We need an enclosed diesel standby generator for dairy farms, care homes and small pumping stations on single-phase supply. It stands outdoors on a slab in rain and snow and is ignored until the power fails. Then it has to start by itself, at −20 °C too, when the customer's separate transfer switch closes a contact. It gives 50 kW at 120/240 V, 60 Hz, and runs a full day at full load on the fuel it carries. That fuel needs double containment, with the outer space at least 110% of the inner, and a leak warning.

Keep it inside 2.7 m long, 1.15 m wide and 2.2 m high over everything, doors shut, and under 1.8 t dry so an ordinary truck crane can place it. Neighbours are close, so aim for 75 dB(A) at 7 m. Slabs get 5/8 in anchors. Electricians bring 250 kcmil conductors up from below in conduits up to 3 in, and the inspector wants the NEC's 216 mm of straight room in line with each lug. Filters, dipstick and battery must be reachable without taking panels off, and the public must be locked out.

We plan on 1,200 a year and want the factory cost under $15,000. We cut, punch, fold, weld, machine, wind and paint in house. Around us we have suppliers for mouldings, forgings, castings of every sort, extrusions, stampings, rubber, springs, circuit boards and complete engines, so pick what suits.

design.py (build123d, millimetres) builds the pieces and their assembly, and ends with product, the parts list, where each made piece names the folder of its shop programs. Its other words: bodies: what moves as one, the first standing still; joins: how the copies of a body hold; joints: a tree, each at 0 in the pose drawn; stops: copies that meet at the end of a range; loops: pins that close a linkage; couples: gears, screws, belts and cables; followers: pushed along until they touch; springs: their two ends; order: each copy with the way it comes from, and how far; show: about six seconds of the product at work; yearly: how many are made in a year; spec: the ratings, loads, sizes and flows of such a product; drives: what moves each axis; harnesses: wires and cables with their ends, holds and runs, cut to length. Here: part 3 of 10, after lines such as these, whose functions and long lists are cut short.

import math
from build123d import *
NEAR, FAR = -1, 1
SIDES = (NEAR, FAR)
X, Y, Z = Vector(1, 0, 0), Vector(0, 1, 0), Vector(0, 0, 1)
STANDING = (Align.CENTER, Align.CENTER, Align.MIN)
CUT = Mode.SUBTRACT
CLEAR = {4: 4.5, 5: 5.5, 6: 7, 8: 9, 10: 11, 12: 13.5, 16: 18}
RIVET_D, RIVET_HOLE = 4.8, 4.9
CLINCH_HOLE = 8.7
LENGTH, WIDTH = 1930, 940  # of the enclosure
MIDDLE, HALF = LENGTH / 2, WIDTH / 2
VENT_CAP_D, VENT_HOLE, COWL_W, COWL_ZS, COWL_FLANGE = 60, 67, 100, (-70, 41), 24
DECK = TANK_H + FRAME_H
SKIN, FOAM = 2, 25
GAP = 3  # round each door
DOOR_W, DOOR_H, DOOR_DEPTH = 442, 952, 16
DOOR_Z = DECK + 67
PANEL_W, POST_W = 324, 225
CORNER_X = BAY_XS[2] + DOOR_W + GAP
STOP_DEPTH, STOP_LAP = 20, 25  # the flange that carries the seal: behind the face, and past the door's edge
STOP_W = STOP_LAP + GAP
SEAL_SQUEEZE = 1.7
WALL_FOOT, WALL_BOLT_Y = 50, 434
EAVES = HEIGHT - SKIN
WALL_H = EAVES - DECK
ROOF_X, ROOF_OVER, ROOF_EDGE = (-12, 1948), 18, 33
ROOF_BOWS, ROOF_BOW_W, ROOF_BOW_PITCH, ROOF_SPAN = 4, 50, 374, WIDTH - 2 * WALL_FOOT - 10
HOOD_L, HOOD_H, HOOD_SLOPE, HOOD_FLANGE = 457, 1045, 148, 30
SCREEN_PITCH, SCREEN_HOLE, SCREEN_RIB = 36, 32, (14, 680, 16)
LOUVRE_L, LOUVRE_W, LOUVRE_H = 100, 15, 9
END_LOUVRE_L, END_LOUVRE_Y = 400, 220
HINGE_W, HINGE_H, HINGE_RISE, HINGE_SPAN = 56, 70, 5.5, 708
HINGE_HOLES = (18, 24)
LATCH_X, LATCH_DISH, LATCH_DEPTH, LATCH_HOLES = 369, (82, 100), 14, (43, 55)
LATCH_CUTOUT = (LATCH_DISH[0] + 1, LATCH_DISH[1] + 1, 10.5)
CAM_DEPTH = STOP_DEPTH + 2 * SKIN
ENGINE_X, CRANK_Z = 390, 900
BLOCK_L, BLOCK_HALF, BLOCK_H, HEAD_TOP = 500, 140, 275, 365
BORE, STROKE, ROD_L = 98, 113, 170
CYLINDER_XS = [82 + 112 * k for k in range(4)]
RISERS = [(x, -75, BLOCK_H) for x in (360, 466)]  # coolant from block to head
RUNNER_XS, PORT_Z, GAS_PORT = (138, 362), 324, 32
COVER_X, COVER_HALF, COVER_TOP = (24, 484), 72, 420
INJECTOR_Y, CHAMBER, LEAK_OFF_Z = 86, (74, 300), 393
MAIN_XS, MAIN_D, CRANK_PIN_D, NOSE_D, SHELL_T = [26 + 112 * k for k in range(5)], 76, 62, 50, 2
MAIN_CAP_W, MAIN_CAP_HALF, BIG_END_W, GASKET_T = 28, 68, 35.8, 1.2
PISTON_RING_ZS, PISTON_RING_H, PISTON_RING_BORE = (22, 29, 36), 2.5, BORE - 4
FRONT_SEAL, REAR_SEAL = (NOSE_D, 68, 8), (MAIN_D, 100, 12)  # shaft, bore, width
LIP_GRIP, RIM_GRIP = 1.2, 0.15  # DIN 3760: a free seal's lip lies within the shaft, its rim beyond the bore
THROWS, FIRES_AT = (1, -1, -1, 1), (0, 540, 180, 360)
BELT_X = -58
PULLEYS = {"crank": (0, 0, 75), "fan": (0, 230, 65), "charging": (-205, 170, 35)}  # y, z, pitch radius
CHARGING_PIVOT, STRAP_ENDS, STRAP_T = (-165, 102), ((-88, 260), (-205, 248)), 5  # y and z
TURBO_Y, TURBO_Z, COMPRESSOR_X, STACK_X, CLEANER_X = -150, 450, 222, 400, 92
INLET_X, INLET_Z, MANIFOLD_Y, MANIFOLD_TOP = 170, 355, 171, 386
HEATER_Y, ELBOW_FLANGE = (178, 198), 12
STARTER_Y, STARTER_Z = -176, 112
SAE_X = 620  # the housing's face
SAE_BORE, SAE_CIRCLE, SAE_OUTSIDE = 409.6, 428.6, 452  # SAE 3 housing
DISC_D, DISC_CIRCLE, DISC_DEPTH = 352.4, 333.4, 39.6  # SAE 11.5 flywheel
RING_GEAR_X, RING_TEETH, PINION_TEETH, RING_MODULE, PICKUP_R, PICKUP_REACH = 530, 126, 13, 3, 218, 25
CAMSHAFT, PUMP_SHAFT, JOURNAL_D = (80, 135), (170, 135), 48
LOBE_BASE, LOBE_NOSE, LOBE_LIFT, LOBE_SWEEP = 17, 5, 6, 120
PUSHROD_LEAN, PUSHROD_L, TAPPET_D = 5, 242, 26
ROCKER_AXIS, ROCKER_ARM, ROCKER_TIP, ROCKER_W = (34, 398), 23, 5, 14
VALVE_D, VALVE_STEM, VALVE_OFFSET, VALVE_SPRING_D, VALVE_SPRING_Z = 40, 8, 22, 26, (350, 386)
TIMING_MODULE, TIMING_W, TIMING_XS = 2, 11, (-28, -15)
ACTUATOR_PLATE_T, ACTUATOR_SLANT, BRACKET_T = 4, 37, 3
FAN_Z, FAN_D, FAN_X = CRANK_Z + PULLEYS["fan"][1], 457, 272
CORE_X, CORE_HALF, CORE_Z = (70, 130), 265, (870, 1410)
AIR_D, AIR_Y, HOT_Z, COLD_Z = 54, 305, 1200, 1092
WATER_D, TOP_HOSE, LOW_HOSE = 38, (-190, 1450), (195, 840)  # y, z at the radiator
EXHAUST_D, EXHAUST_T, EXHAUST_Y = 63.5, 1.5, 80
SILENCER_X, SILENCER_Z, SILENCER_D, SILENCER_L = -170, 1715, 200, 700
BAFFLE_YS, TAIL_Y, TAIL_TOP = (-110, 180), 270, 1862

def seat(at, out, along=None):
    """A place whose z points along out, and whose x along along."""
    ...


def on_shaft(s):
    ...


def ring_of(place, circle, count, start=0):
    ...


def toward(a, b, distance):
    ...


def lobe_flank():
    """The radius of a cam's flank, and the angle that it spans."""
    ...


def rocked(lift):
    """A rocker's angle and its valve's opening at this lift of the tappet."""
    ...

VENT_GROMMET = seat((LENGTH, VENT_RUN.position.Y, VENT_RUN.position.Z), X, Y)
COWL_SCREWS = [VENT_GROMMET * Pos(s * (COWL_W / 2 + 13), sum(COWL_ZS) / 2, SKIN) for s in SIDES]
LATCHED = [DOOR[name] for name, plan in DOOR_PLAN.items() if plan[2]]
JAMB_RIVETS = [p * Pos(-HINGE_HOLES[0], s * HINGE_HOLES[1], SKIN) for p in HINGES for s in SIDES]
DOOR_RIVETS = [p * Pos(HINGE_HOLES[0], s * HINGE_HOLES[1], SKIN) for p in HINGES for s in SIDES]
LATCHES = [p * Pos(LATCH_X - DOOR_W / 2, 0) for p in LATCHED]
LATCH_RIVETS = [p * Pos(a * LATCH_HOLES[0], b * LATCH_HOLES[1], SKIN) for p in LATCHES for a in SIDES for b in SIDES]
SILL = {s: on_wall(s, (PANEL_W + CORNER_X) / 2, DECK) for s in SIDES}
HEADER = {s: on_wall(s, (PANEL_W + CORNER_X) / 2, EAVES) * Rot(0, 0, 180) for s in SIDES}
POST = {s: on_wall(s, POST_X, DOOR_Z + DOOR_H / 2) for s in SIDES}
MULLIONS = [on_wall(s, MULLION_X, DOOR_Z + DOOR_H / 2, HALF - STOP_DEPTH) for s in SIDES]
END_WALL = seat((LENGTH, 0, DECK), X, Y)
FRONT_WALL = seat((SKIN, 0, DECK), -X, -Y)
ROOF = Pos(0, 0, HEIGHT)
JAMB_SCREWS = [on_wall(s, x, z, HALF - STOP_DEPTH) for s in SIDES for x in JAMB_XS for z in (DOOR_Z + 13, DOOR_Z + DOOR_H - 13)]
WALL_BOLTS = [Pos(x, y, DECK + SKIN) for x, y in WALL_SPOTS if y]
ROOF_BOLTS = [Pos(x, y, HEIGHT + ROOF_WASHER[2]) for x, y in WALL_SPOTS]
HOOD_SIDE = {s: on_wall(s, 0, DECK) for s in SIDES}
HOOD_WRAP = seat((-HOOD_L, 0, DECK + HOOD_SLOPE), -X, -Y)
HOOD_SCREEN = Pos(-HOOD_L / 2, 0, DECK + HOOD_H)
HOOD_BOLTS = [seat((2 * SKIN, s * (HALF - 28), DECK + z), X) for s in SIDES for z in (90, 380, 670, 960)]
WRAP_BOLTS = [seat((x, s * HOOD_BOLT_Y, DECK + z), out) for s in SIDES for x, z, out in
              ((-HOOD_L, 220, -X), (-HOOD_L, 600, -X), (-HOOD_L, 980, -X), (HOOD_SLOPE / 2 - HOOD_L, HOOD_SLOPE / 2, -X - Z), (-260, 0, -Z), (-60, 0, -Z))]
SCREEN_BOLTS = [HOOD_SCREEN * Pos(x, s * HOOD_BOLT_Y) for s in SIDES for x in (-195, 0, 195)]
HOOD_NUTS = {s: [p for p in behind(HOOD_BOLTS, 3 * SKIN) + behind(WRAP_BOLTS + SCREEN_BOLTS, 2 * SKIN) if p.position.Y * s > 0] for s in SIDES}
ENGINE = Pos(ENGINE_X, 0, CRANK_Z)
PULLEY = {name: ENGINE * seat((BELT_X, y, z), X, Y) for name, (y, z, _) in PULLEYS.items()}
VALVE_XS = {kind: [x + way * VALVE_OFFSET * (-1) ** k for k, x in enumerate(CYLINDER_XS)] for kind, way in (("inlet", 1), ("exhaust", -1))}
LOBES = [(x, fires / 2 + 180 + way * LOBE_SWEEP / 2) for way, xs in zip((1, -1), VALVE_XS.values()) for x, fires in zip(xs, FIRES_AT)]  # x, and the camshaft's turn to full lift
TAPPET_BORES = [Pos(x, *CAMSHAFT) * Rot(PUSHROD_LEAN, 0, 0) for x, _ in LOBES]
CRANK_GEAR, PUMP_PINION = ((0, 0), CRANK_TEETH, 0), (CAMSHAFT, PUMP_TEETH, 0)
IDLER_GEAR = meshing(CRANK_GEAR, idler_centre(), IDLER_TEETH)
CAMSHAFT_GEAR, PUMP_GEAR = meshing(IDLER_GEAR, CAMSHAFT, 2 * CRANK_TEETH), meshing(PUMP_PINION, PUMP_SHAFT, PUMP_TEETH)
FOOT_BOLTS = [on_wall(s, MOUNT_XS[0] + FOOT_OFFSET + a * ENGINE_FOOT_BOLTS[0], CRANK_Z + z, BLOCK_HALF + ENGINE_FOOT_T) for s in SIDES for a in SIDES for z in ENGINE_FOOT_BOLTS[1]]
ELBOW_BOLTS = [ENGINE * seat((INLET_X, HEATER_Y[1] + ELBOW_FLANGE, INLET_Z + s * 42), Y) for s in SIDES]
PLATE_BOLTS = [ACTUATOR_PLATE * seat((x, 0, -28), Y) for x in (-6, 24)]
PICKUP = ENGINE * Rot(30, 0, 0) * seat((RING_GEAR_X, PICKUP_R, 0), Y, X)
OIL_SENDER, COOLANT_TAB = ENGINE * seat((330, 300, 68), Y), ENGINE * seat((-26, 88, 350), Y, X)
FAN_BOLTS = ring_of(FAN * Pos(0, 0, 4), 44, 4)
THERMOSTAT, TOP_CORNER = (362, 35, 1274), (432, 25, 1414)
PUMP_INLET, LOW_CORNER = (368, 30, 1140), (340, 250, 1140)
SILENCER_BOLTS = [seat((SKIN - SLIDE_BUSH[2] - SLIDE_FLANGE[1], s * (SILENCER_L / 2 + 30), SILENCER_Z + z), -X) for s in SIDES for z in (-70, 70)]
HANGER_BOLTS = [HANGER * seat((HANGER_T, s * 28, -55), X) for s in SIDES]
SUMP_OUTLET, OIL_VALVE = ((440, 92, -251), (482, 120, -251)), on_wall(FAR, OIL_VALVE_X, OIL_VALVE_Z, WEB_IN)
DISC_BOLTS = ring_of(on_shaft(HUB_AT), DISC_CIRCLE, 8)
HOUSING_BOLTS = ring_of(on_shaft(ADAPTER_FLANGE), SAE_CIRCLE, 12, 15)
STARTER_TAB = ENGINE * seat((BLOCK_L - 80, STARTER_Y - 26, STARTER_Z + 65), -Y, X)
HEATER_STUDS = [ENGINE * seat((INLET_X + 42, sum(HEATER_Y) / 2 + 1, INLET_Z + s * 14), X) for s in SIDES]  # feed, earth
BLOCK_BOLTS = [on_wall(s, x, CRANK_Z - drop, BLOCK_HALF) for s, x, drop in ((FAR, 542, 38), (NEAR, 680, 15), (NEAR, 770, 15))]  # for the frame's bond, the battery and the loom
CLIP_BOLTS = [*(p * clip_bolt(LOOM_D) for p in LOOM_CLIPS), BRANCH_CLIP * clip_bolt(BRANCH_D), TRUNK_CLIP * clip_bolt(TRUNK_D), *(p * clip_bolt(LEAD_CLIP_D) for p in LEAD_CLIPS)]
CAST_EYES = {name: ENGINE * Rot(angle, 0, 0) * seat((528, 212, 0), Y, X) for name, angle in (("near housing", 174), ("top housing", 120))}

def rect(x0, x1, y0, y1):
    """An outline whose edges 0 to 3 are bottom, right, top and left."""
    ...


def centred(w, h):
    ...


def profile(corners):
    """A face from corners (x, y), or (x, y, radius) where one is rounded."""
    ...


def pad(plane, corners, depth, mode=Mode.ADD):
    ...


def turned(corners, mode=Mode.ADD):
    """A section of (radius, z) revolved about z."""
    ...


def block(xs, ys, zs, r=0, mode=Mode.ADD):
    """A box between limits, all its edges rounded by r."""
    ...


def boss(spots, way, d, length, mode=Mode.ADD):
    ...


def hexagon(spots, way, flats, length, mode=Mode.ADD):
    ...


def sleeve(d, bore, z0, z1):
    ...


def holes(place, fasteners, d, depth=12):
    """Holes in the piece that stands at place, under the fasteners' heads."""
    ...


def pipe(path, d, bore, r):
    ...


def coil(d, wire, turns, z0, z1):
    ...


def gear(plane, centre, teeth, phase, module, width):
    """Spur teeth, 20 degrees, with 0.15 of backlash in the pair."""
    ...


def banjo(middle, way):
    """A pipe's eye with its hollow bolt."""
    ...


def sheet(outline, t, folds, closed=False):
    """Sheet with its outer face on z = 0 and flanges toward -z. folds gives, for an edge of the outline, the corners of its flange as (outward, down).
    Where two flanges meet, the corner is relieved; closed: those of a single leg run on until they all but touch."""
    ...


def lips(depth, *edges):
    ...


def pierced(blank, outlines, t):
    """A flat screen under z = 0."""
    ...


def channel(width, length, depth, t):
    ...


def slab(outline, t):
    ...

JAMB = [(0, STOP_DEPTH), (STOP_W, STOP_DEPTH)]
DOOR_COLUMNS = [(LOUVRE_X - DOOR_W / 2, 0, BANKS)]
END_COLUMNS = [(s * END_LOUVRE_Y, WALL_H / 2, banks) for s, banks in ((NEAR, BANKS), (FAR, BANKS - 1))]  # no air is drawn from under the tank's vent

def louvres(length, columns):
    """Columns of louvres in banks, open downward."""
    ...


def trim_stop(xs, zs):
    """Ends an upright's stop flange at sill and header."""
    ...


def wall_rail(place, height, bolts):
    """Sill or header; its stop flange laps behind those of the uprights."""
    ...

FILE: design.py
def make_sill_near():
    return wall_rail(SILL[NEAR], DOOR_Z - GAP - DECK, WALL_BOLTS)


def make_sill_far():
    return wall_rail(SILL[FAR], DOOR_Z - GAP - DECK, WALL_BOLTS)


def make_header_near():
    return wall_rail(HEADER[NEAR], EAVES - DOOR_Z - DOOR_H - GAP, ROOF_BOLTS)


def make_header_far():
    return wall_rail(HEADER[FAR], EAVES - DOOR_Z - DOOR_H - GAP, ROOF_BOLTS)


def post(side):
    with BuildPart() as part:
        sheet(centred(POST_W, DOOR_H + 2), SKIN, {1: JAMB, 3: JAMB})
        holes(POST[side], JAMB_SCREWS, CLEAR[5])
        holes(POST[side], JAMB_RIVETS, RIVET_HOLE)
    return part.part


def make_post_near():
    return post(NEAR)


def make_post_far():
    return post(FAR)


def make_mullion():  # behind the meeting edges of a pair of doors
    half = STOP_LAP + GAP / 2
    with BuildPart() as part:
        sheet(centred(2 * half, DOOR_H + 2), SKIN, lips(22, 1, 3))
        for a in SIDES:
            for b in SIDES:
                block((a * (half - 2 * SKIN), a * half), (b * (DOOR_H / 2 - STOP_LAP - 1), b * DOOR_H), (-22, 0), mode=CUT)
        block((-half, 2 * SKIN - half), (-65, 25), (-22, 0), mode=CUT)  # the latch's cam swings through here
        holes(MULLIONS[0], JAMB_SCREWS, CLEAR[5])
    return part.part


def make_end_wall():
    corner = LENGTH - CORNER_X
    wing = [(0, corner), (-STOP_DEPTH, corner), (-STOP_DEPTH, corner + STOP_W)]
    with BuildPart() as part:
        sheet(rect(-HALF, HALF, 0, WALL_H), SKIN, {1: wing, 3: wing} | lips(WALL_FOOT, 0, 2))
        for s in SIDES:
            trim_stop((s * (HALF - WALL_FOOT - 2), s * (HALF - STOP_DEPTH + SKIN)), (-corner - STOP_W, -2 * SKIN))
            for ys in ((0, 2 * SKIN + 1), (WALL_H - 2 * SKIN - 1, WALL_H)):
                block((s * (HALF - WALL_FOOT - 2), s * (HALF - 2 * SKIN)), ys, (-WALL_FOOT, 0), mode=CUT)
        holes(END_WALL, WALL_BOLTS + ROOF_BOLTS + COWL_SCREWS, CLEAR[6])
        holes(END_WALL, JAMB_SCREWS, CLEAR[5])
        holes(END_WALL, JAMB_RIVETS, RIVET_HOLE)
        holes(END_WALL, [VENT_GROMMET], VENT_HOLE)
        louvres(END_LOUVRE_L, END_COLUMNS)
    return part.part


def make_front_wall():  # between engine room and hood
    with BuildPart() as part:
        sheet(rect(5 - HALF, HALF - 5, 0, WALL_H), SKIN, lips(WALL_FOOT, 0, 2))
        for s in SIDES:
            block((s * (HALF - WALL_FOOT - 2), s * HALF), (0, WALL_H), (-WALL_FOOT, -SKIN), mode=CUT)
            for ys in ((0, 2 * SKIN), (WALL_H - 2 * SKIN, WALL_H)):
                block((s * (HALF - WALL_FOOT - 2), s * HALF), ys, (-SKIN, 0), mode=CUT)
        block((-CORE_HALF, CORE_HALF), (CORE_Z[0] - DECK, CORE_Z[1] - DECK), (-SKIN, 0), mode=CUT)
        boss([(-EXHAUST_Y, SILENCER_Z - DECK, 0)], -Z, 80, SKIN, CUT)
        holes(FRONT_WALL, WALL_BOLTS + ROOF_BOLTS + HOOD_BOLTS, CLEAR[6])
        holes(FRONT_WALL, SILENCER_BOLTS + HANGER_BOLTS, CLEAR[8])
    return part.part


def make_roof():
    with BuildPart() as part:
        sheet(rect(*ROOF_X, -HALF - ROOF_OVER, HALF + ROOF_OVER), SKIN, lips(ROOF_EDGE, 0, 1, 2, 3), closed=True)
        holes(ROOF, ROOF_BOLTS, CLEAR[6])
    return part.part


def make_roof_bow():  # carries snow and a kneeling fitter
    return channel(ROOF_BOW_W, ROOF_SPAN, FOAM, SKIN)


def make_seal_ledge():  # brings the stop flange of sill or header flush with the uprights', under the seal
    return slab(centred(DOOR_W - 2 * STOP_LAP - 1, STOP_LAP), SKIN)


def hood_outline(inset):
    slope = HOOD_SLOPE + inset * math.tan(math.radians(22.5))
    return [(slope - HOOD_L, inset), (0, inset), (0, HOOD_H - inset), (inset - HOOD_L, HOOD_H - inset), (inset - HOOD_L, slope)]


def hood_side(side):
    with BuildPart() as part:
        sheet(hood_outline(SKIN), SKIN, lips(HOOD_FLANGE, 0, 2, 3, 4) | lips(WALL_FOOT, 1))
        if side == FAR:
            mirror(about=Plane.YZ, mode=Mode.REPLACE)
        holes(HOOD_SIDE[side], HOOD_NUTS[side], CLINCH_HOLE)
    return part.part


def make_hood_side_near():
    return hood_side(NEAR)


def make_hood_side_far():
    return hood_side(FAR)


def make_hood_wrap():
    with BuildPart() as part:
        sheet(rect(SKIN - HALF, HALF - SKIN, 0, HOOD_H - HOOD_SLOPE - SKIN), SKIN, {0: [(HOOD_SLOPE, HOOD_SLOPE), (HOOD_SLOPE, HOOD_L)]})
        holes(HOOD_WRAP, WRAP_BOLTS, CLEAR[6])
        boss([(y, -HOOD_SLOPE, -200) for y in (-300, 0, 300)], Y, 12, SKIN, CUT)  # rain drains
    return part.part


def make_hood_screen():
    tail = Vector(SILENCER_X + HOOD_L / 2, TAIL_Y)
    spots = [Vector((a - 5.5) * SCREEN_PITCH, (b - 11.5) * SCREEN_PITCH) for a in range(12) for b in range(24)]
    with BuildPart() as part:
        pierced(profile(centred(HOOD_L, WIDTH - 2 * SKIN)), [[p + Vector(c) for c in centred(SCREEN_HOLE, SCREEN_HOLE)] for p in spots if (p - tail).length > 66], SKIN)
        boss([tail], -Z, 80, SKIN, CUT)
        holes(HOOD_SCREEN, SCREEN_BOLTS, CLEAR[6])
    return part.part


def make_screen_rib():
    with BuildPart() as part:
        sheet(centred(*SCREEN_RIB[:2]), SKIN, lips(SCREEN_RIB[2], 1))
    return part.part


def make_louvred_door():
    with BuildPart() as part:
        sheet(centred(DOOR_W, DOOR_H), SKIN, lips(DOOR_DEPTH, 0, 1, 2, 3), closed=True)
        with BuildSketch():
            with Locations((LATCH_X - DOOR_W / 2, 0)):
                RectangleRounded(*LATCH_CUTOUT)
        extrude(amount=-SKIN, mode=CUT)
        holes(LATCHED[0], DOOR_RIVETS[:4] + LATCH_RIVETS[:4], RIVET_HOLE)
        louvres(LOUVRE_L, DOOR_COLUMNS)
    return part.part


def make_plain_door():
    """Its free edge has a lip that the louvred door beside it shuts over."""
    with BuildPart() as part:
        sheet(centred(DOOR_W, DOOR_H), SKIN, lips(DOOR_DEPTH, 0, 2, 3) | {1: [(0, DOOR_DEPTH + 0.5), (12, DOOR_DEPTH + 0.5)]}, closed=True)
        for s in SIDES:
            block((DOOR_W / 2 - SKIN, DOOR_W), (s * (DOOR_H / 2 - STOP_LAP), s * DOOR_H), (-STOP_DEPTH, SKIN - DOOR_DEPTH - 0.5), mode=CUT)
        holes(LATCHED[0], DOOR_RIVETS[:4], RIVET_HOLE)
    return part.part


def make_door_seal():
    """A hollow bulb on a grip that lines the opening; its bead meets the door between the rivets of hinge and latch."""
    w, h, crown = DOOR_W - 2 * STOP_LAP, DOOR_H - 2 * STOP_LAP, SEAL_SQUEEZE - SKIN
    with BuildPart() as part:
        with BuildLine() as run:
            FilletPolyline(*centred(w - 6, h - 6), radius=16, close=True)
        with BuildSketch(Plane((0, 3 - h / 2, 0), -Y, -X)):
            add(profile([(0, -STOP_DEPTH), (14, -STOP_DEPTH), (14, -12, 6), (7.5, -8, 2), (6.5, crown, 2), (1.7, crown, 2), (1.7, -7.5), (0, -9)]))
            add(profile([(1.5, -18), (12.5, -18), (12.5, -13, 4), (7, -9.7), (1.5, -9.7)]), mode=CUT)
        sweep(path=run.wire())
        with BuildSketch(Plane.XY.offset(-STOP_DEPTH)):
            Rectangle(w, h)
            RectangleRounded(w - 6, h - 6, 16, mode=CUT)
        extrude(amount=-3.5)
    return part.part


def hinge_leaf(way, knuckles):
    pad(Plane.XY, [(way * 5.5, -HINGE_H / 2), (way * HINGE_W / 2, -HINGE_H / 2, 5), (way * HINGE_W / 2, HINGE_H / 2, 5), (way * 5.5, HINGE_H / 2)], SKIN)
    for y0, y1 in knuckles:
        block((0, way * 6), (y0, y1), (0, SKIN))
        boss([(0, y0, HINGE_RISE)], Y, 10, y1 - y0)
    boss([(way * HINGE_HOLES[0], s * HINGE_HOLES[1], 0) for s in SIDES], Z, RIVET_HOLE, SKIN, CUT)


def make_hinge_jamb_leaf():
    with BuildPart() as part:
        hinge_leaf(-1, ((-HINGE_H / 2, -17), (17, HINGE_H / 2)))
        boss([(0, -17, HINGE_RISE)], Y, 5.9, 34)
    return part.part


def make_hinge_door_leaf():
    with BuildPart() as part:
        hinge_leaf(1, ((-16.9, 16.9),))
        boss([(0, -17, HINGE_RISE)], Y, 6, 34, CUT)
    return part.part


def make_latch_dish():
    w, h = LATCH_DISH
    with BuildPart() as part:
        pad(Plane.XY, [(-49, -61, 6), (50, -61, 6), (50, 61, 6), (-49, 61, 6), (-76, 0, 25)], SKIN)
        pad(Plane.XY.offset(-LATCH_DEPTH), [(*c, 10) for c in centred(w, h)], LATCH_DEPTH)
        with BuildSketch(Plane.XY.offset(SKIN)):
            RectangleRounded(w - 3, h - 3, 9)
        extrude(amount=-LATCH_DEPTH, taper=18, mode=CUT)
        boss([(-55, 0, SKIN)], Z, 21, 5)  # lock barrel
        block((-56, -54), (-5, 5), (3, 7), mode=CUT)
        block((7, 12), (3, 7), (-LATCH_DEPTH - 3, -LATCH_DEPTH))  # the handle's two stops
        block((-7, -3), (-12, -7), (-LATCH_DEPTH - 3, -LATCH_DEPTH))
        boss([(0, 0, 0)], -Z, 10.1, LATCH_DEPTH, CUT)
        holes(LATCHES[0], LATCH_RIVETS[:4], RIVET_HOLE, SKIN)
    return part.part


def make_latch_handle():
    with BuildPart() as part:
        boss([(0, 0, -CAM_DEPTH)], Z, 10, CAM_DEPTH + 30)
        boss([(0, 0, SKIN - LATCH_DEPTH)], Z, 30, 9)
        block((-5.5, 5.5), (-42, 42), (24, 38), 4)
        block((0, 12), (-3, 3), (-LATCH_DEPTH - 3, -LATCH_DEPTH - 0.1))
        pad(Plane.XY.offset(-CAM_DEPTH - 3), [(-10, -10, 6), (64, -10, 6), (64, 4), (40, 4), (10, 10), (-10, 10, 6)], 3)
        pad(Plane.YZ.offset(40), [(4, -CAM_DEPTH), (4, -CAM_DEPTH - 3), (22, -CAM_DEPTH - 9), (22, -CAM_DEPTH - 6)], 24)  # the ramp draws the door onto its seal
    return part.part


def make_latch_strike():
    return slab([(*c, 3) for c in centred(20, 36)], SKIN)


def make_door_lining():
    return slab(rect(-55, 78, 40 - DOOR_H / 2, DOOR_H / 2 - 40), FOAM)


def make_plain_door_lining():
    return slab(centred(DOOR_W - 80, DOOR_H - 80), FOAM)


def make_panel_lining():
    return slab(centred(PANEL_W - 80, WALL_H - 120), FOAM)


def make_post_lining():
    return slab(centred(POST_W - 60, DOOR_H - 80), FOAM)


def make_roof_lining():
    return slab(centred(ROOF_BOW_PITCH - ROOF_BOW_W - 2, ROOF_SPAN), FOAM)


def make_hood_lining():
    return slab(centred(WIDTH - 2 * HOOD_FLANGE - 10, HOOD_H - HOOD_SLOPE - 40), FOAM)


def make_hood_side_lining():
    return slab([(min(x, -30), y) for x, y in hood_outline(30)], FOAM)


# ---------------------------------------------------------------- engine, bought complete

PUMP_OUTLETS = [(54 + 28 * k, 166, 255) for k in range(4)]
TURBO_DRAIN = [(266, TURBO_Y, TURBO_Z - 32), (266, TURBO_Y, 392), (266, -196, 362), (266, -196, 130), (266, -160, 100), (266, -135, 100)]
HEAD_OUTLINE = [(*c, 10) for c in rect(0, BLOCK_L, -100, 100)]
INLET_FLANGE = [(0, -64, 14), (36, -26, 8), (36, 26, 8), (0, 64, 14), (-36, 26, 8), (-36, -26, 8)]

def make_engine_block():
    with BuildPart() as part:
        half = [(BLOCK_HALF, -60), (BLOCK_HALF, 62, 20), (105, 150, 40), (105, BLOCK_H - GASKET_T)]
        pad(Plane.YZ, half + [(-y, *rest) for y, *rest in half[::-1]], BLOCK_L)
        for x in (160, 250, 362, 470):  # ribs down the crankcase
            pad(Plane.YZ.offset(x - 5), [(-138, 55), (138, 55), (110, 172), (-110, 172)], 10)
        block((28, 136), (-BLOCK_HALF, BLOCK_HALF), (0, 76))  # pads for the feet and the oil filter
        block((280, 368), (0, BLOCK_HALF), (0, 92))
        boss([(0, *CAMSHAFT)], X, JOURNAL_D + 16, BLOCK_L)
        boss([(x, -105, 225) for x in CYLINDER_XS[1:]], -Y, 44, 4)  # core plugs
        boss([TURBO_DRAIN[-1]], Y, 24, 24)
        for x in (4, 36):  # lugs for the charging alternator
            pad(Plane((x, *CHARGING_PIVOT), Y, X), [(-12, -12, 12), (60, -12), (60, 12), (-12, 12, 12)], 8)
        boss([(0, *CHARGING_PIVOT)], X, 10, 44, CUT)
        for x in CYLINDER_XS:
            pad(Plane.YZ.offset(x - 42), [(-112, -60), (112, -60), (112, 50), (48, 118), (-48, 118), (-112, 50)], 84, CUT)
        boss([(x, 0, 70) for x in CYLINDER_XS], Z, BORE, BLOCK_H, CUT)
        with BuildSketch(Plane.XY.offset(165)):  # water jacket
            add(profile([(*c, 10) for c in rect(6, BLOCK_L - 12, -92, 59)]))
            with Locations(*[(x, 0) for x in CYLINDER_XS]):
                Circle(BORE / 2 + 5, mode=CUT)
        extrude(amount=97, mode=CUT)
        boss([(ENGINE.inverse() * p).position + Y * 10 for p in CLIP_BOLTS[5:]], Y, 16, 13)
        boss([(0, s * 33, PULLEYS["fan"][1]) for s in SIDES], X, 16, 6, CUT)
        boss(RISERS, -Z, 16, 20, CUT)
        boss([(CYLINDER_XS[1], -109, 225)], Y, 20, 20, CUT)
        boss([(0, 0, 0)], X, MAIN_D + 2 * SHELL_T, BLOCK_L, CUT)
        with Locations(*[(x, 0, -30) for x in MAIN_XS]):
            Box(MAIN_CAP_W, 2 * MAIN_CAP_HALF, 60, mode=CUT)
        boss([(0, *CAMSHAFT)], X, JOURNAL_D + 0.1, BLOCK_L - 10, CUT)
        block((210, 452), (68, 105), (200, 250), mode=CUT)
        with Locations(*TAPPET_BORES):
            Cylinder(TAPPET_D / 2 + 0.05, 70, align=STANDING, mode=CUT)
            Cylinder(5.5, PUSHROD_L, align=STANDING, mode=CUT)
        holes(ENGINE, FOOT_BOLTS, 10, 29)
        holes(ENGINE, BLOCK_BOLTS, 8, 24)
        holes(ENGINE, CLIP_BOLTS[5:], 6, 18)
    return part.part


def make_main_cap():
    half = [(MAIN_CAP_HALF, 0), (MAIN_CAP_HALF, -44), (40, -44), (24, -58, 12)]
    with BuildPart() as part:
        pad(Plane.YZ.offset(-MAIN_CAP_W / 2), half + [(-y, *rest) for y, *rest in half[::-1]], MAIN_CAP_W)
        boss([(-MAIN_CAP_W / 2, 0, 0)], X, MAIN_D + 2 * SHELL_T, MAIN_CAP_W, CUT)
        hexagon([(0, s * 54, -44) for s in SIDES], -Z, 19, 10)
    return part.part


def bearing_shell(journal, width):  # both halves, with an oil groove
    with BuildPart() as part:
        sleeve(journal + 2 * SHELL_T, journal + 0.1, -width / 2, width / 2)
        Cylinder((journal + SHELL_T) / 2, 4, mode=CUT)
    return part.part


def lip_seal(shaft, bore, width):  # open toward the oil on z = 0
    r, R = shaft / 2, bore / 2 + RIM_GRIP
    with BuildPart() as part:
        turned([(R, 0), (R, width), (r + 1, width), (r - LIP_GRIP, 2.5), (r + 1, 1), (r + 3, 1), (r + 3, width - 2), (R - 2, width - 2), (R - 2, 0)])
    return part.part


def make_head_gasket():
    with BuildPart() as part:
        pad(Plane.XY.offset(BLOCK_H - GASKET_T), HEAD_OUTLINE, GASKET_T)
        boss([(x, 0, BLOCK_H) for x in CYLINDER_XS], -Z, BORE + 1, GASKET_T, CUT)
        boss(RISERS, -Z, 16, GASKET_T, CUT)
        with Locations(*TAPPET_BORES):
            Cylinder(5.5, PUSHROD_L, align=STANDING, mode=CUT)
    return part.part


def make_timing_case():
    with BuildPart() as part:
        pad(Plane.YZ.offset(-32), [(-95, -60, 20), (125, -60, 20), (270, 200, 58), (48, 206, 60), (-95, 60, 40)], 32)
        fillet(part.faces().sort_by(Axis.X)[0].edges(), 6)
        hexagon([(-32, y, z) for y, z in ((-78, -42), (105, -42), (160, 45), (135, 190), (-72, 60))], -X, 13, 6)
        for centre, teeth, _ in (CRANK_GEAR, IDLER_GEAR, CAMSHAFT_GEAR, PUMP_GEAR):
            boss([(-29, *centre)], X, TIMING_MODULE * (teeth + 4), 26, CUT)
        boss([(-29, *IDLER_GEAR[0])], X, 36, 26)
        boss([(TIMING_XS[0] - 0.1, *IDLER_GEAR[0])], X, 36, TIMING_W + 0.2, CUT)
        boss([(-29, *IDLER_GEAR[0])], X, 25, 26)
        boss([(-32, 0, 0)], -X, FRONT_SEAL[1] + 14, FRONT_SEAL[2])
        boss([(-32, 0, 0)], -X, *FRONT_SEAL[1:], CUT)
        boss([(0, 0, 0)], -X, NOSE_D + 0.2, 32, CUT)
        boss([(0, *CAMSHAFT), (0, *PUMP_SHAFT)], -X, 25.2, 3, CUT)
    return part.part


def make_camshaft():
    flank, spanned = lobe_flank()
    root, nose = X.rotate(Axis.Z, LOBE_SWEEP / 2), X * (LOBE_BASE + LOBE_LIFT)
    with BuildSketch() as lobe:
        with BuildLine():
            rise = ThreePointArc(*[root * (LOBE_BASE - flank) + root.rotate(Axis.Z, -spanned * k / 2) * flank for k in range(3)])
            fall = mirror(rise, Plane.XZ).edge()
            ThreePointArc(rise @ 1, nose, fall @ 1)
            ThreePointArc(rise @ 0, X * -LOBE_BASE, fall @ 0)
        make_face()
    with BuildPart() as part:
        boss([(TIMING_XS[0], *CAMSHAFT)], X, 25, BLOCK_L)
        boss([(x, *CAMSHAFT) for x in (0.1, 236, BLOCK_L - 38.1)], X, JOURNAL_D, 28)
        for place, (_, turn) in zip(TAPPET_BORES, LOBES):
            extrude(place * Rot(-turn, 0, 0) * seat((0, 0, 0), X, Z) * lobe.sketch, 8, both=True)
        for x, wheel in zip(TIMING_XS, (CAMSHAFT_GEAR, PUMP_PINION)):
            gear(Plane.YZ.offset(x), *wheel, TIMING_MODULE, TIMING_W)
    return part.part


def make_idler_gear():
    with BuildPart() as part:
        gear(Plane.YZ.offset(TIMING_XS[0]), *IDLER_GEAR, TIMING_MODULE, TIMING_W)
        boss([(TIMING_XS[0], *IDLER_GEAR[0])], X, 25.1, TIMING_W, CUT)
    return part.part


def make_injection_gear():
    with BuildPart() as part:
        gear(Plane.YZ.offset(TIMING_XS[1]), *PUMP_GEAR, TIMING_MODULE, TIMING_W)
        boss([(TIMING_XS[1], *PUMP_SHAFT)], X, 25, 165)
        boss([(0.1, *PUMP_SHAFT)], X, 40, 14.8)
    return part.part


def make_pushrod():  # with its tappet
    with BuildPart() as part:
        turned([(0, 0), (TAPPET_D / 2, 0), (TAPPET_D / 2, 42), (4, 42), (4, PUSHROD_L - 12), (5, PUSHROD_L - 8), (5, PUSHROD_L), (0, PUSHROD_L)])
    return part.part


def make_rocker():
    tips = (-ROCKER_AXIS[0], ROCKER_ARM)
    with BuildPart() as part:
        with BuildSketch(Plane.YZ):
            add(profile([(tips[0], -2), (0, -8), (tips[1], -2), (tips[1], 4), (0, 10), (tips[0], 4)]))
            with Locations(*[(y, 0) for y in tips]):
                Circle(ROCKER_TIP)
            Circle(11)
            Circle(7.05, mode=CUT)
        extrude(amount=ROCKER_W / 2, both=True)
    return part.part


def make_rocker_shaft():
    y, z = ROCKER_AXIS
    with BuildPart() as part:
        boss([(40, y, z)], X, 20, 420)
        for x in (44, *RUNNER_XS, 250, 456):
            block((x - 7, x + 7), (y - 12, y + 12), (HEAD_TOP, z + 11))
        boss([(x - ROCKER_W / 2 - 0.1, y, z) for x, _ in LOBES], X, 20, ROCKER_W + 0.2, CUT)
        boss([(40, y, z)], X, 14, 420)
    return part.part


def make_valve():  # with its spring's retainer
    r, stem, cap, tip = VALVE_D / 2, VALVE_STEM / 2, VALVE_SPRING_Z[1] - BLOCK_H, ROCKER_AXIS[1] - ROCKER_TIP - BLOCK_H
    with BuildPart() as part:
        turned([(0, 0), (r, 0), (r - 3, 3), (stem, 7, 7), (stem, cap), (VALVE_SPRING_D / 2, cap), (VALVE_SPRING_D / 2, cap + 2), (stem, cap + 4), (stem, tip), (0, tip)])
    return part.part


def valve_spring(lift):
    length = VALVE_SPRING_Z[1] - VALVE_SPRING_Z[0] - rocked(lift)[1]
    with BuildPart() as part:
        coil(VALVE_SPRING_D, 3.2, 6, 0, length)
        Cylinder(VALVE_SPRING_D, length, align=STANDING, mode=Mode.INTERSECT)  # ends ground flat
    return part.part


def make_water_pump():
    y, z, _ = PULLEYS["fan"]
    inlet, way = Vector(PUMP_INLET) - ENGINE.position, Vector(LOW_CORNER) - Vector(PUMP_INLET)
    with BuildPart() as part:
        boss([(0, y, z)], -X, 96, 45)
        boss([inlet], way, WATER_D, 80)
        boss([inlet], way, WATER_D - 6, 80, CUT)
        boss([(0, y, z)], -X, 84, 38, CUT)
        boss([(-14, y, z)], -X, 48, 24)
        boss([(0, y, z)], -X, 20.1, 45, CUT)
        boss([(-20, y, z)], -X, 40.2, 10.2, CUT)
    return part.part


def make_pump_impeller():  # on the fan pulley's axis
    with BuildPart() as part:
        sleeve(32, 20, 45, 57)
        with Locations((0, 0, 51)):
            with PolarLocations(26, 6):
                Box(28, 3, 12, rotation=(0, 0, 25))
    return part.part


def make_sump():
    with BuildPart() as part:
        pad(Plane.XZ.offset(-122), [(8, -60), (8, -140, 25), (150, -140, 25), (185, -245, 25), (490, -245, 25), (490, -60)], 244)
        fillet([e for s in (0, -1) for e in part.faces().sort_by(Axis.Y)[s].edges() if e.center().Z < -61], 18)
        block((0, BLOCK_L), (-136, 136), (-66, -60))
        pad(Plane.XZ.offset(-114), [(16, -60), (16, -132, 20), (156, -132, 30), (191, -237, 20), (482, -237, 20), (482, -60)], 228, CUT)
        hexagon([(25 + 75 * k, s * 129, -66) for k in range(7) for s in SIDES], -Z, 10, 5)
        boss(SUMP_OUTLET[:1], Z, 8, 20, CUT)
    return part.part


def make_oil_pump():  # hangs under the middle bearing, with its strainer in the sump's well
    with BuildPart() as part:
        block((238, 262), (40, 100), (-122, -60))
        block((220, 280), (36, 104), (-160, -118), 10)
        pipe([(250, 70, -150), (250, 70, -190), (340, 0, -190), (340, 0, -214)], 18, 0, 20)
        boss([(340, 0, -212)], -Z, 90, 12)
    return part.part


def gas_ports(wall, mode):
    """Two inlet ports that each feed two valves, and four exhaust ports."""
    d = GAS_PORT + 2 * wall
    for x in RUNNER_XS:
        reach = abs(min(VALVE_XS["inlet"], key=lambda v: abs(v - x)) - x)
        boss([(x, 100, PORT_Z)], -Y, d - 2, 100, mode)
        boss([(x - reach, 0, PORT_Z)], X, d, 2 * reach, mode)
    boss([(x, -100, PORT_Z) for x in VALVE_XS["exhaust"]], Y, d, 100, mode)
    boss([(x, 0, BLOCK_H) for x, _ in LOBES], Z, d + 2, PORT_Z - BLOCK_H + d / 2 + 1, mode)


def make_cylinder_head():
    throats = [(x, 0, BLOCK_H) for x, _ in LOBES]
    with BuildPart() as part:
        pad(Plane.XY.offset(BLOCK_H), HEAD_OUTLINE, HEAD_TOP - BLOCK_H)
        hexagon([(x, s * 86, HEAD_TOP) for x in (20, 112, 164, 250, 336, 388, 474) for s in SIDES], Z, 17, 9)
        for x in (14, 492):  # lifting eyes
            pad(Plane.YZ.offset(x), [(-60, HEAD_TOP), (-10, HEAD_TOP), (-10, 450, 24), (-60, 450, 24)], 6)
            boss([(x, -35, 425)], X, 26, 6, CUT)
        block((8, BLOCK_L - 8), (-90, 48), (285, 343), mode=CUT)  # water jacket
        gas_ports(4, Mode.ADD)
        gas_ports(0, CUT)
        boss(RISERS, Z, 16, 10, CUT)
        boss([(0, 32, 332)], X, 24, 8, CUT)
        with Locations(*throats):  # seats, guides and spring pockets
            Cone(VALVE_D / 2, VALVE_D / 2 - 4, 4, align=STANDING, mode=CUT)
        boss(throats, Z, VALVE_STEM + 0.1, HEAD_TOP, CUT)
        boss([(x, 0, VALVE_SPRING_Z[0]) for x, _ in LOBES], Z, VALVE_SPRING_D + 2, 20, CUT)
        with Locations(*[(x, *CHAMBER) for x in CYLINDER_XS]):  # swirl chambers
            Sphere(15, mode=CUT)
            boss([(0, 0, 0)], Y * -4 - Z * 3, 10, 52, CUT)
        boss([(x, INJECTOR_Y, HEAD_TOP) for x in CYLINDER_XS], -Z, 14, 60, CUT)
        with Locations(*TAPPET_BORES):
            Cylinder(5.5, PUSHROD_L, align=STANDING, mode=CUT)
    return part.part


def make_rocker_cover():
    with BuildPart() as part:
        pad(Plane.XY.offset(HEAD_TOP), [(*c, 20) for c in rect(*COVER_X, -COVER_HALF, COVER_HALF)], COVER_TOP - HEAD_TOP)
        fillet(part.faces().sort_by(Axis.Z)[-1].edges(), 16)
        block((COVER_X[0] + 4, COVER_X[1] - 4), (4 - COVER_HALF, COVER_HALF - 4), (HEAD_TOP - 30, COVER_TOP - 4), 14, CUT)
        hexagon([(x, -20, COVER_TOP) for x in (70, 210, 320, 440)], Z, 13, 8)
        boss([(156, 10, COVER_TOP)], -Z, 36, 4, CUT)
        boss([(255, 30, COVER_TOP)], -Z, 20, 4, CUT)
    return part.part


def make_oil_filler_cap():
    with BuildPart() as part:
        turned([(0, -4), (18, -4), (18, 0), (24, 0), (24, 6), (31, 6), (31, 18, 3), (0, 18)])
        with PolarLocations(36, 6):
            Cylinder(9, 40, mode=CUT)
    return part.part


def make_breather():
    with BuildPart() as part:
        turned([(10, 0), (14, 0), (14, 44), (38, 44, 4), (38, 82), (42, 82), (42, 87, 2), (0, 89), (0, 85), (36, 83), (36, 47), (10, 47)])
    return part.part


def make_breather_hose():
    with BuildPart() as part:
        pipe([(255, 44, 442), (255, 105, 442), (470, 135, 420), (478, 165, 330), (478, 165, -40)], 20, 13, 35)
    return part.part


def make_tappet_cover():
    with BuildPart() as part:
        pad(Plane.XZ.offset(-111), [(*c, 12) for c in rect(200, 460, 176, 258)], 6)
        for z in (196, 216, 236):
            block((212, 448), (111, 114), (z - 2, z + 2))
        for x in range(240, 440, 45):
            block((x - 2, x + 2), (111, 114), (184, 238))
        screws = [(x, 111, 246) for x in range(210, 411, 50)] + [(x, 111, 186) for x in (260, 310, 450)]
        boss(screws, Y, 18, 4)
        hexagon(screws, Y, 12, 10)
        for bolt in CLIP_BOLTS[2:4]:
            top = (ENGINE.inverse() * bolt * Pos(0, 0, -1.6)).position
            boss([top], -Y, 14, top.Y - 111)
        holes(ENGINE, CLIP_BOLTS[2:4], 6, 18)
    return part.part


def make_flywheel_housing():
    with BuildPart() as part:
        section = [(BLOCK_L, 39), (BLOCK_L, 212, 10), (SAE_X - 34, 214), (SAE_X - 26, SAE_OUTSIDE / 2), (SAE_X, SAE_OUTSIDE / 2), (SAE_X, 39)]
        revolve(profile(section), Axis.X)
        boss([(BLOCK_L, STARTER_Y, STARTER_Z)], X, 104, 60)  # starter pocket
        with Locations(ENGINE.inverse() * PICKUP):
            boss([(0, 0, 0)], -Z, 34, 12)
        for eye in CAST_EYES.values():
            add(ENGINE.inverse() * eye * make_tie_mount())
        boss([(BLOCK_L, 0, 0)], X, *REAR_SEAL[1:], CUT)
        boss([(BLOCK_L + REAR_SEAL[2], 0, 0)], X, SAE_BORE, SAE_X, CUT)
        boss([(BLOCK_L, STARTER_Y, STARTER_Z)], X, 52, 48, CUT)
        holes(ENGINE, [PICKUP], 16, 20)
        holes(ENGINE, HOUSING_BOLTS, 10, 34)
    return part.part


def make_crankshaft():
    with BuildPart() as part:
        boss([(BELT_X + 10, 0, 0)], X, NOSE_D, -BELT_X)
        boss([(0.5, 0, 0)], X, MAIN_D, BLOCK_L + 21.5)
        gear(Plane.YZ.offset(TIMING_XS[0]), *CRANK_GEAR, TIMING_MODULE, TIMING_W)
        for x, k in zip(CYLINDER_XS, THROWS):
            block((x - 18, x + 18), (-40, 40), (-40, 40), mode=CUT)
            for start in (x - 41.9, x + 18):
                pad(Plane.YZ.offset(start), [(-36, k * 94, 30), (36, k * 94, 30), (64, k * -30, 15), (34, k * -66, 30), (-34, k * -66, 30), (-64, k * -30, 15)], 23.9)
            boss([(x - 18, 0, k * STROKE / 2)], X, CRANK_PIN_D, 36)
    return part.part


def make_connecting_rod():  # with its cap
    cap_bolts = [(0, s * 39, -22) for s in SIDES]
    with BuildPart() as part:
        pad(Plane.YZ.offset(-9), [(-17, 0), (17, 0), (12, ROD_L), (-12, ROD_L)], 18)
        boss([(-BIG_END_W / 2, 0, 0)], X, 84, BIG_END_W)
        boss(cap_bolts, Z, 15, 42)
        hexagon(cap_bolts, -Z, 12, 7)
        boss([(-15, 0, ROD_L)], X, 48, 30)
        boss([(-18, 0, 0)], X, CRANK_PIN_D + 2 * SHELL_T, 36, CUT)
        boss([(-18, 0, ROD_L)], X, 34.1, 36, CUT)
    return part.part


def make_piston():
    with BuildPart() as part:
        boss([(0, 0, -34)], Z, BORE - 0.1, 81)
        for z in PISTON_RING_ZS:
            turned(rect(PISTON_RING_BORE / 2, BORE / 2, z, z + PISTON_RING_H), CUT)
        boss([(0, 0, 39)], Z, 50, 8, CUT)
        block((-16, 16), (-38, 38), (-34, 27), mode=CUT)
        boss([(-16, 0, 0)], X, 34, 32)
    return part.part


def make_piston_ring():
    with BuildPart() as part:
        sleeve(BORE - 0.04, PISTON_RING_BORE, 0, PISTON_RING_H)
        block((0, BORE), (-0.2, 0.2), (0, PISTON_RING_H), mode=CUT)
    return part.part


def make_flywheel():  # its recess on z = 0
    back = BLOCK_L + 22 - SAE_X + DISC_DEPTH
    with BuildPart() as part:
        turned([(0, back), (184, back), (184, 6), (DISC_D / 2, 6), (DISC_D / 2, 0), (140, 0), (125, -32), (0, -32)])
        gear(Plane.XY.offset(back), (0, 0), RING_TEETH, 0, RING_MODULE, 16)
        hexagon([p.position for p in ring_of(Pos(0, 0, -32), 54, 6)], Z, 19, 10)
        holes(on_shaft(-DISC_DEPTH), DISC_BOLTS, 10, 26)
    return part.part


def sheave(name):
    """A pulley for a belt of section A, its groove on z = 0."""
    r = PULLEYS[name][2]
    flank = 11 * math.tan(math.radians(20))
    turned([(0, -10), (r + 3.3, -10), (r + 3.3, -6.5), (r - 7.7, flank - 6.5), (r - 7.7, 6.5 - flank), (r + 3.3, 6.5), (r + 3.3, 10), (0, 10)])


def make_crank_pulley():
    with BuildPart() as part:
        sheave("crank")
        hexagon([(0, 0, -10)], -Z, 36, 12)
    return part.part


def make_fan_pulley():
    with BuildPart() as part:
        sheave("fan")
        boss([(0, 0, 0)], -Z, 64, ENGINE_X + BELT_X - FAN_X)
        boss([(0, 0, 0)], Z, 20, 57)
        boss([(0, 0, 27.9)], Z, 40, 10)
        holes(PULLEY["fan"], FAN_BOLTS, 8, 24)
    return part.part


def make_charging_pulley():
    with BuildPart() as part:
        sheave("charging")
        hexagon([(0, 0, -10)], -Z, 22, 8)
        boss([(0, 0, 0)], Z, 17, 130)
        boss([(0, 0, 50)], Z, 84, 55)
    return part.part


def make_fan_belt():
    wheels = [(Vector(y, z), r) for y, z, r in PULLEYS.values()]
    normals = [(b - a).normalized().rotate(Axis.Z, -math.degrees(math.acos((ra - rb) / (b - a).length))) for (a, ra), (b, rb) in zip(wheels, wheels[1:] + wheels[:1])]
    low = 6.5 - 8 * math.tan(math.radians(20))
    with BuildPart() as part:
        with BuildLine() as run:
            for k, (a, ra) in enumerate(wheels):
                (b, rb), n, m = wheels[(k + 1) % 3], normals[k], normals[(k + 1) % 3]
                Line(a + n * ra, b + n * rb)
                ThreePointArc(b + n * rb, b + (n + m).normalized() * rb, b + m * rb)
        section = Plane(normals[0] * wheels[0][1], normals[0], Z.cross(normals[0])) * profile([(3.3, -6.5), (3.3, 6.5), (-4.7, low), (-4.7, -low)])
        sweep(section, run.wire())
    return part.part


def make_charging_alternator():  # on its pulley's axis
    pivot, ear = (Vector(spot) - Vector(PULLEYS["charging"][:2]) for spot in (CHARGING_PIVOT, STRAP_ENDS[1]))
    with BuildPart() as part:
        turned([(8.55, 14), (30, 14), (60, 28, 8), (60, 60), (63, 60), (63, 92), (60, 92), (60, 142, 14), (0, 142), (0, 131), (8.55, 131), (8.55, 105.1), (43, 105.1), (43, 49.9), (8.55, 49.9)])
        with Locations((0, 0, 116)):
            with PolarLocations(60, 14, 12):
                Box(8, 8, 22, mode=CUT)
        for spot, start, width in ((pivot, 12, 24), (ear, 0, 14)):
            pad(Plane(spot + Z * (start - BELT_X), spot, Z), [(-26, -18), (12, -10, 9), (12, 10, 9), (-26, 18)], width)
        boss([pivot], Z, 10, 142, CUT)
        boss([(0, 30, 142)], Z, 6, 14)
        block((-3.15, 3.15), (-30.4, -29.6), (140, 150))  # D+ tab
    return part.part


def make_pivot_bolt():  # of the charging alternator, with its nut
    with BuildPart() as part:
        hexagon([(4, *CHARGING_PIVOT)], -X, 16, 6.4)
        boss([(4, *CHARGING_PIVOT)], X, 10, 55)
        hexagon([(44, *CHARGING_PIVOT)], X, 16, 8.4)
    return part.part


def make_adjusting_strap():  # the alternator swings along its slot to tighten the belt
    fixed, ear = (Vector(-STRAP_T, *spot) for spot in STRAP_ENDS)
    span = (ear - fixed).length
    with BuildPart() as part:
        with BuildSketch(Plane(ear, fixed - ear, X)):
            with Locations(((span - 20) / 2, 0)):
                SlotCenterToCenter(span + 20, 22)
            SlotCenterToCenter(36, CLEAR[8], mode=CUT)
        extrude(amount=STRAP_T)
        hexagon([fixed, ear], -X, 13, 6)
    return part.part


def make_starter():
    with BuildPart() as part:
        boss([(BLOCK_L, STARTER_Y, STARTER_Z)], -X, 90, 190)
        fillet(part.faces().sort_by(Axis.X)[0].edges(), 12)
        boss([(BLOCK_L, STARTER_Y, STARTER_Z)], -X, 98, 40)
        gear(Plane.YZ.offset(BLOCK_L), (STARTER_Y, STARTER_Z), PINION_TEETH, 0, RING_MODULE, 18)  # out of mesh
        boss([(BLOCK_L, STARTER_Y, STARTER_Z + 65)], -X, 52, 115)
        boss([(BLOCK_L - 115, STARTER_Y + s * 13, STARTER_Z + 69) for s in SIDES], -X, 8, 18)
        with Locations(ENGINE.inverse() * STARTER_TAB):
            Box(6.3, 0.8, 16)
    return part.part


def make_block_heater():
    with BuildPart() as part:
        hexagon([(CYLINDER_XS[1], -109, 225)], -Y, 36, 12)
        boss([(CYLINDER_XS[1], -121, 225)], -Y, 26, 28)
        boss([(CYLINDER_XS[1], -109, 225)], Y, 20, 48)
    return part.part


def make_dipstick():
    with BuildPart() as part:
        pipe([(215, -BLOCK_HALF, -30), (215, -175, -30), (215, -200, 170)], 10, 0, 22)
        with Locations(seat((215, -201, 183), X)):
            Torus(14, 3.5)
    return part.part


def make_intake_manifold():
    with BuildPart() as part:
        pad(Plane.XZ.offset(-MANIFOLD_Y), [(35, 330, 16), (110, 298, 40), (386, 298, 24), (386, MANIFOLD_TOP, 55), (35, MANIFOLD_TOP, 16)], 51)
        fillet([edge for k in (0, -1) for edge in part.faces().sort_by(Axis.Y)[k].edges()], 12)
        boss([(370, 142, 338)], X, 28, 40)
        block((30, 70), (150, 222), (340, 352), 3)  # carries the fuel filter
        block((71, 91), (124, 162), (MANIFOLD_TOP - 10, MANIFOLD_TOP + ACTUATOR_PLATE_T))
        for x in RUNNER_XS:
            boss([(x, 100, PORT_Z)], Y, GAS_PORT + 10, 40)
            pad(Plane((x, 108, PORT_Z), X, -Y), [(-54, 0, 10), (0, -30, 22), (54, 0, 10), (0, 30, 22)], 8)
            hexagon([(x + s * 33, 108, PORT_Z) for s in SIDES], Y, 12, 8)
        boss([(395, 100, 300)], Y, 20, 12)  # ear and bolt at its lower corner
        hexagon([(395, 112, 300)], Y, 12, 7)
        pad(Plane((INLET_X, HEATER_Y[0], INLET_Z), X, -Y), INLET_FLANGE, 26)
        block((110, 378), (126, 151), (308, 362), 10, CUT)
        boss([(INLET_X, HEATER_Y[0], INLET_Z)], -Y, AIR_D - 8, 40, CUT)
        boss([(x, 100, PORT_Z) for x in RUNNER_XS], Y, GAS_PORT - 2, 38, CUT)
        holes(ENGINE, CLIP_BOLTS[:2] + PLATE_BOLTS, 6, 18)
        holes(ENGINE, ELBOW_BOLTS, 10, 54)
    return part.part


def make_intake_heater():
    with BuildPart() as part:
        pad(Plane((INLET_X, HEATER_Y[1], INLET_Z), X, -Y), INLET_FLANGE, HEATER_Y[1] - HEATER_Y[0])
        boss([(INLET_X, HEATER_Y[0], INLET_Z)], Y, AIR_D - 8, 40, CUT)
        with Locations(*[(INLET_X, sum(HEATER_Y) / 2, INLET_Z + s * 9) for s in SIDES]):  # its ribbon
            Box(AIR_D, 10, 1)
        with Locations(*[ENGINE.inverse() * p for p in HEATER_STUDS]):
            boss([(0, 0, 0)], -Z, 12, 8)
            boss([(0, 0, 0)], Z, 6, 10)
        holes(ENGINE, ELBOW_BOLTS, CLEAR[10], 40)
    return part.part


def make_intake_elbow():
    """The cast pipe from the charge cooler."""
    face, shoulder, knee = HEATER_Y[1] + ELBOW_FLANGE, Vector(INLET_X, 275, INLET_Z), Vector(55, AIR_Y, COLD_Z - CRANK_Z)
    fall = knee - shoulder
    with BuildPart() as part:
        pad(Plane((INLET_X, face, INLET_Z), X, -Y), INLET_FLANGE, ELBOW_FLANGE)
        boss([(INLET_X, face, INLET_Z)], -Y, AIR_D - 8, ELBOW_FLANGE, CUT)
        holes(ENGINE, ELBOW_BOLTS, CLEAR[10])
        pipe([(INLET_X, face, INLET_Z), shoulder, knee, knee - X * 135], AIR_D, AIR_D - 8, 60)
        pad(Plane(toward(shoulder, knee, 118), fall, fall.cross(Y).cross(fall)).offset(AIR_D / 2 - 2), [(*c, 3) for c in centred(66, 11)], 3)  # for the casting's number
    return part.part


def make_exhaust_manifold():
    ports = [(x, -100, PORT_Z) for x in VALVE_XS["exhaust"]]
    with BuildPart() as part:
        block((32, 468), (-172, -122), (PORT_Z - 25, PORT_Z + 25), 22)
        for port in ports:
            pad(Plane(port, X, -Y), [(-42, -26, 9), (20, -26, 20), (42, 26, 9), (-20, 26, 20)], 10)
            hexagon([Vector(port) + Vector(s * 27, -10, s * 16) for s in SIDES], -Y, 12, 8)
        boss(ports, -Y, GAS_PORT + 10, 44)
        block((290, 340), (TURBO_Y - 18, TURBO_Y + 18), (330, 362))
        block((275, 355), (TURBO_Y - 32, TURBO_Y + 32), (362, 372))
        boss([(42, -147, PORT_Z)], X, 36, 416, CUT)
        boss(ports, -Y, GAS_PORT, 47, CUT)
        block((301, 329), (TURBO_Y - 13, TURBO_Y + 13), (PORT_Z, 372), mode=CUT)
    return part.part


def make_turbine_housing():
    with BuildPart() as part:
        with Locations(seat((315, TURBO_Y, TURBO_Z), X)):
            Torus(42, 23)
        boss([(288, TURBO_Y, TURBO_Z)], X, 92, 56)
        block((297, 333), (TURBO_Y - 22, TURBO_Y + 22), (382, 410))
        block((275, 355), (TURBO_Y - 32, TURBO_Y + 32), (372, 382))
        pipe([(344, TURBO_Y, TURBO_Z), (STACK_X, TURBO_Y, TURBO_Z), (STACK_X, TURBO_Y, TURBO_Z + 48)], 76, 58, 44)
        boss([(STACK_X, TURBO_Y, TURBO_Z + 48)], Z, 104, 22)
        boss([(STACK_X, TURBO_Y, TURBO_Z + 70)], Z, EXHAUST_D, 44)
        boss([(STACK_X, TURBO_Y, TURBO_Z + 48)], Z, 58, 66, CUT)
        boss([(298, TURBO_Y, TURBO_Z)], X, 58, 46, CUT)
        boss([(250, TURBO_Y, TURBO_Z)], X, 10.1, 48, CUT)
        block((301, 329), (TURBO_Y - 13, TURBO_Y + 13), (372, TURBO_Z), mode=CUT)
    return part.part


def make_turbo_centre():
    """The oil-cooled housing of the rotor's bearings."""
    with BuildPart() as part:
        boss([(250, TURBO_Y, TURBO_Z)], X, 56, 38)
        boss([TURBO_DRAIN[0]], Z, 20, 80)
        boss([(250, TURBO_Y, TURBO_Z)], X, 10.1, 38, CUT)
    return part.part


def make_compressor_housing():
    with BuildPart() as part:
        with Locations(seat((COMPRESSOR_X, TURBO_Y, TURBO_Z), X)):
            Torus(48, 23)
        boss([(193, TURBO_Y, TURBO_Z)], X, 104, 57)
        boss([(157, TURBO_Y, TURBO_Z)], X, 70, 36)
        boss([(COMPRESSOR_X, TURBO_Y, TURBO_Z + 48)], -Y, AIR_D, 100)
        boss([(157, TURBO_Y, TURBO_Z)], X, 62, 87, CUT)
        boss([(157, TURBO_Y, TURBO_Z)], X, 10.1, 93, CUT)
        boss([(COMPRESSOR_X, TURBO_Y - 6, TURBO_Z + 48)], -Y, AIR_D - 10, 94, CUT)
        block((COMPRESSOR_X - 16, COMPRESSOR_X + 16), (TURBO_Y - 40, TURBO_Y - 6), (TURBO_Z, TURBO_Z + 48), mode=CUT)
    return part.part


def make_turbo_rotor():  # compressor wheel, shaft and turbine wheel
    with BuildPart() as part:
        turned([(0, -8), (6, -8), (7, 16, 14), (28, 19), (28, 21.9), (5, 21.9), (5, 76.1), (27, 76.1), (27, 79), (7, 82, 14), (6, 106), (0, 106)])
        with Locations((0, 0, 8), (0, 0, 90)):
            with PolarLocations(15, 7):
                Box(22, 1.5, 24)
    return part.part


def make_turbo_oil_feed():
    top, foot = (TURBO_DRAIN[0][0], TURBO_Y, TURBO_Z + 54), (280, -86, HEAD_TOP + 6)
    with BuildPart() as part:
        pipe([top, (280, -110, top[2]), (280, -110, foot[2]), foot], 6, 0, 10)
        banjo(top, Z)
        banjo(foot, Z)
    return part.part


def make_turbo_oil_drain():
    with BuildPart() as part:
        pipe(TURBO_DRAIN, 14, 12, 22)
    return part.part


def make_thermostat_housing():
    outlet, way = Vector(THERMOSTAT) - ENGINE.position, Vector(TOP_CORNER) - Vector(THERMOSTAT)
    with BuildPart() as part:
        block((-54, 0), (0, 72), (312, 366), 10)
        pad(Plane((outlet.X, outlet.Y, 364)), [(0, -58, 10), (32, 0, 26), (0, 58, 10), (-32, 0, 26)], 10)
        hexagon([outlet + Y * 37 * s for s in SIDES], Z, 12, 8)
        with Locations(outlet):
            Sphere(25)
        boss([outlet], way, WATER_D, 64)
        boss([outlet - way.normalized() * 22], way, WATER_D - 6, 86, CUT)
        block((-48, 0), (14, 54), (320, 360), mode=CUT)
        block((0, 20), (0, 72), (312, HEAD_TOP), mode=CUT)
        hexagon([(-26, 72, 350)], Y, 19, 16)  # temperature sender
        with Locations(ENGINE.inverse() * COOLANT_TAB):
            Box(6.3, 0.8, 16)
    return part.part
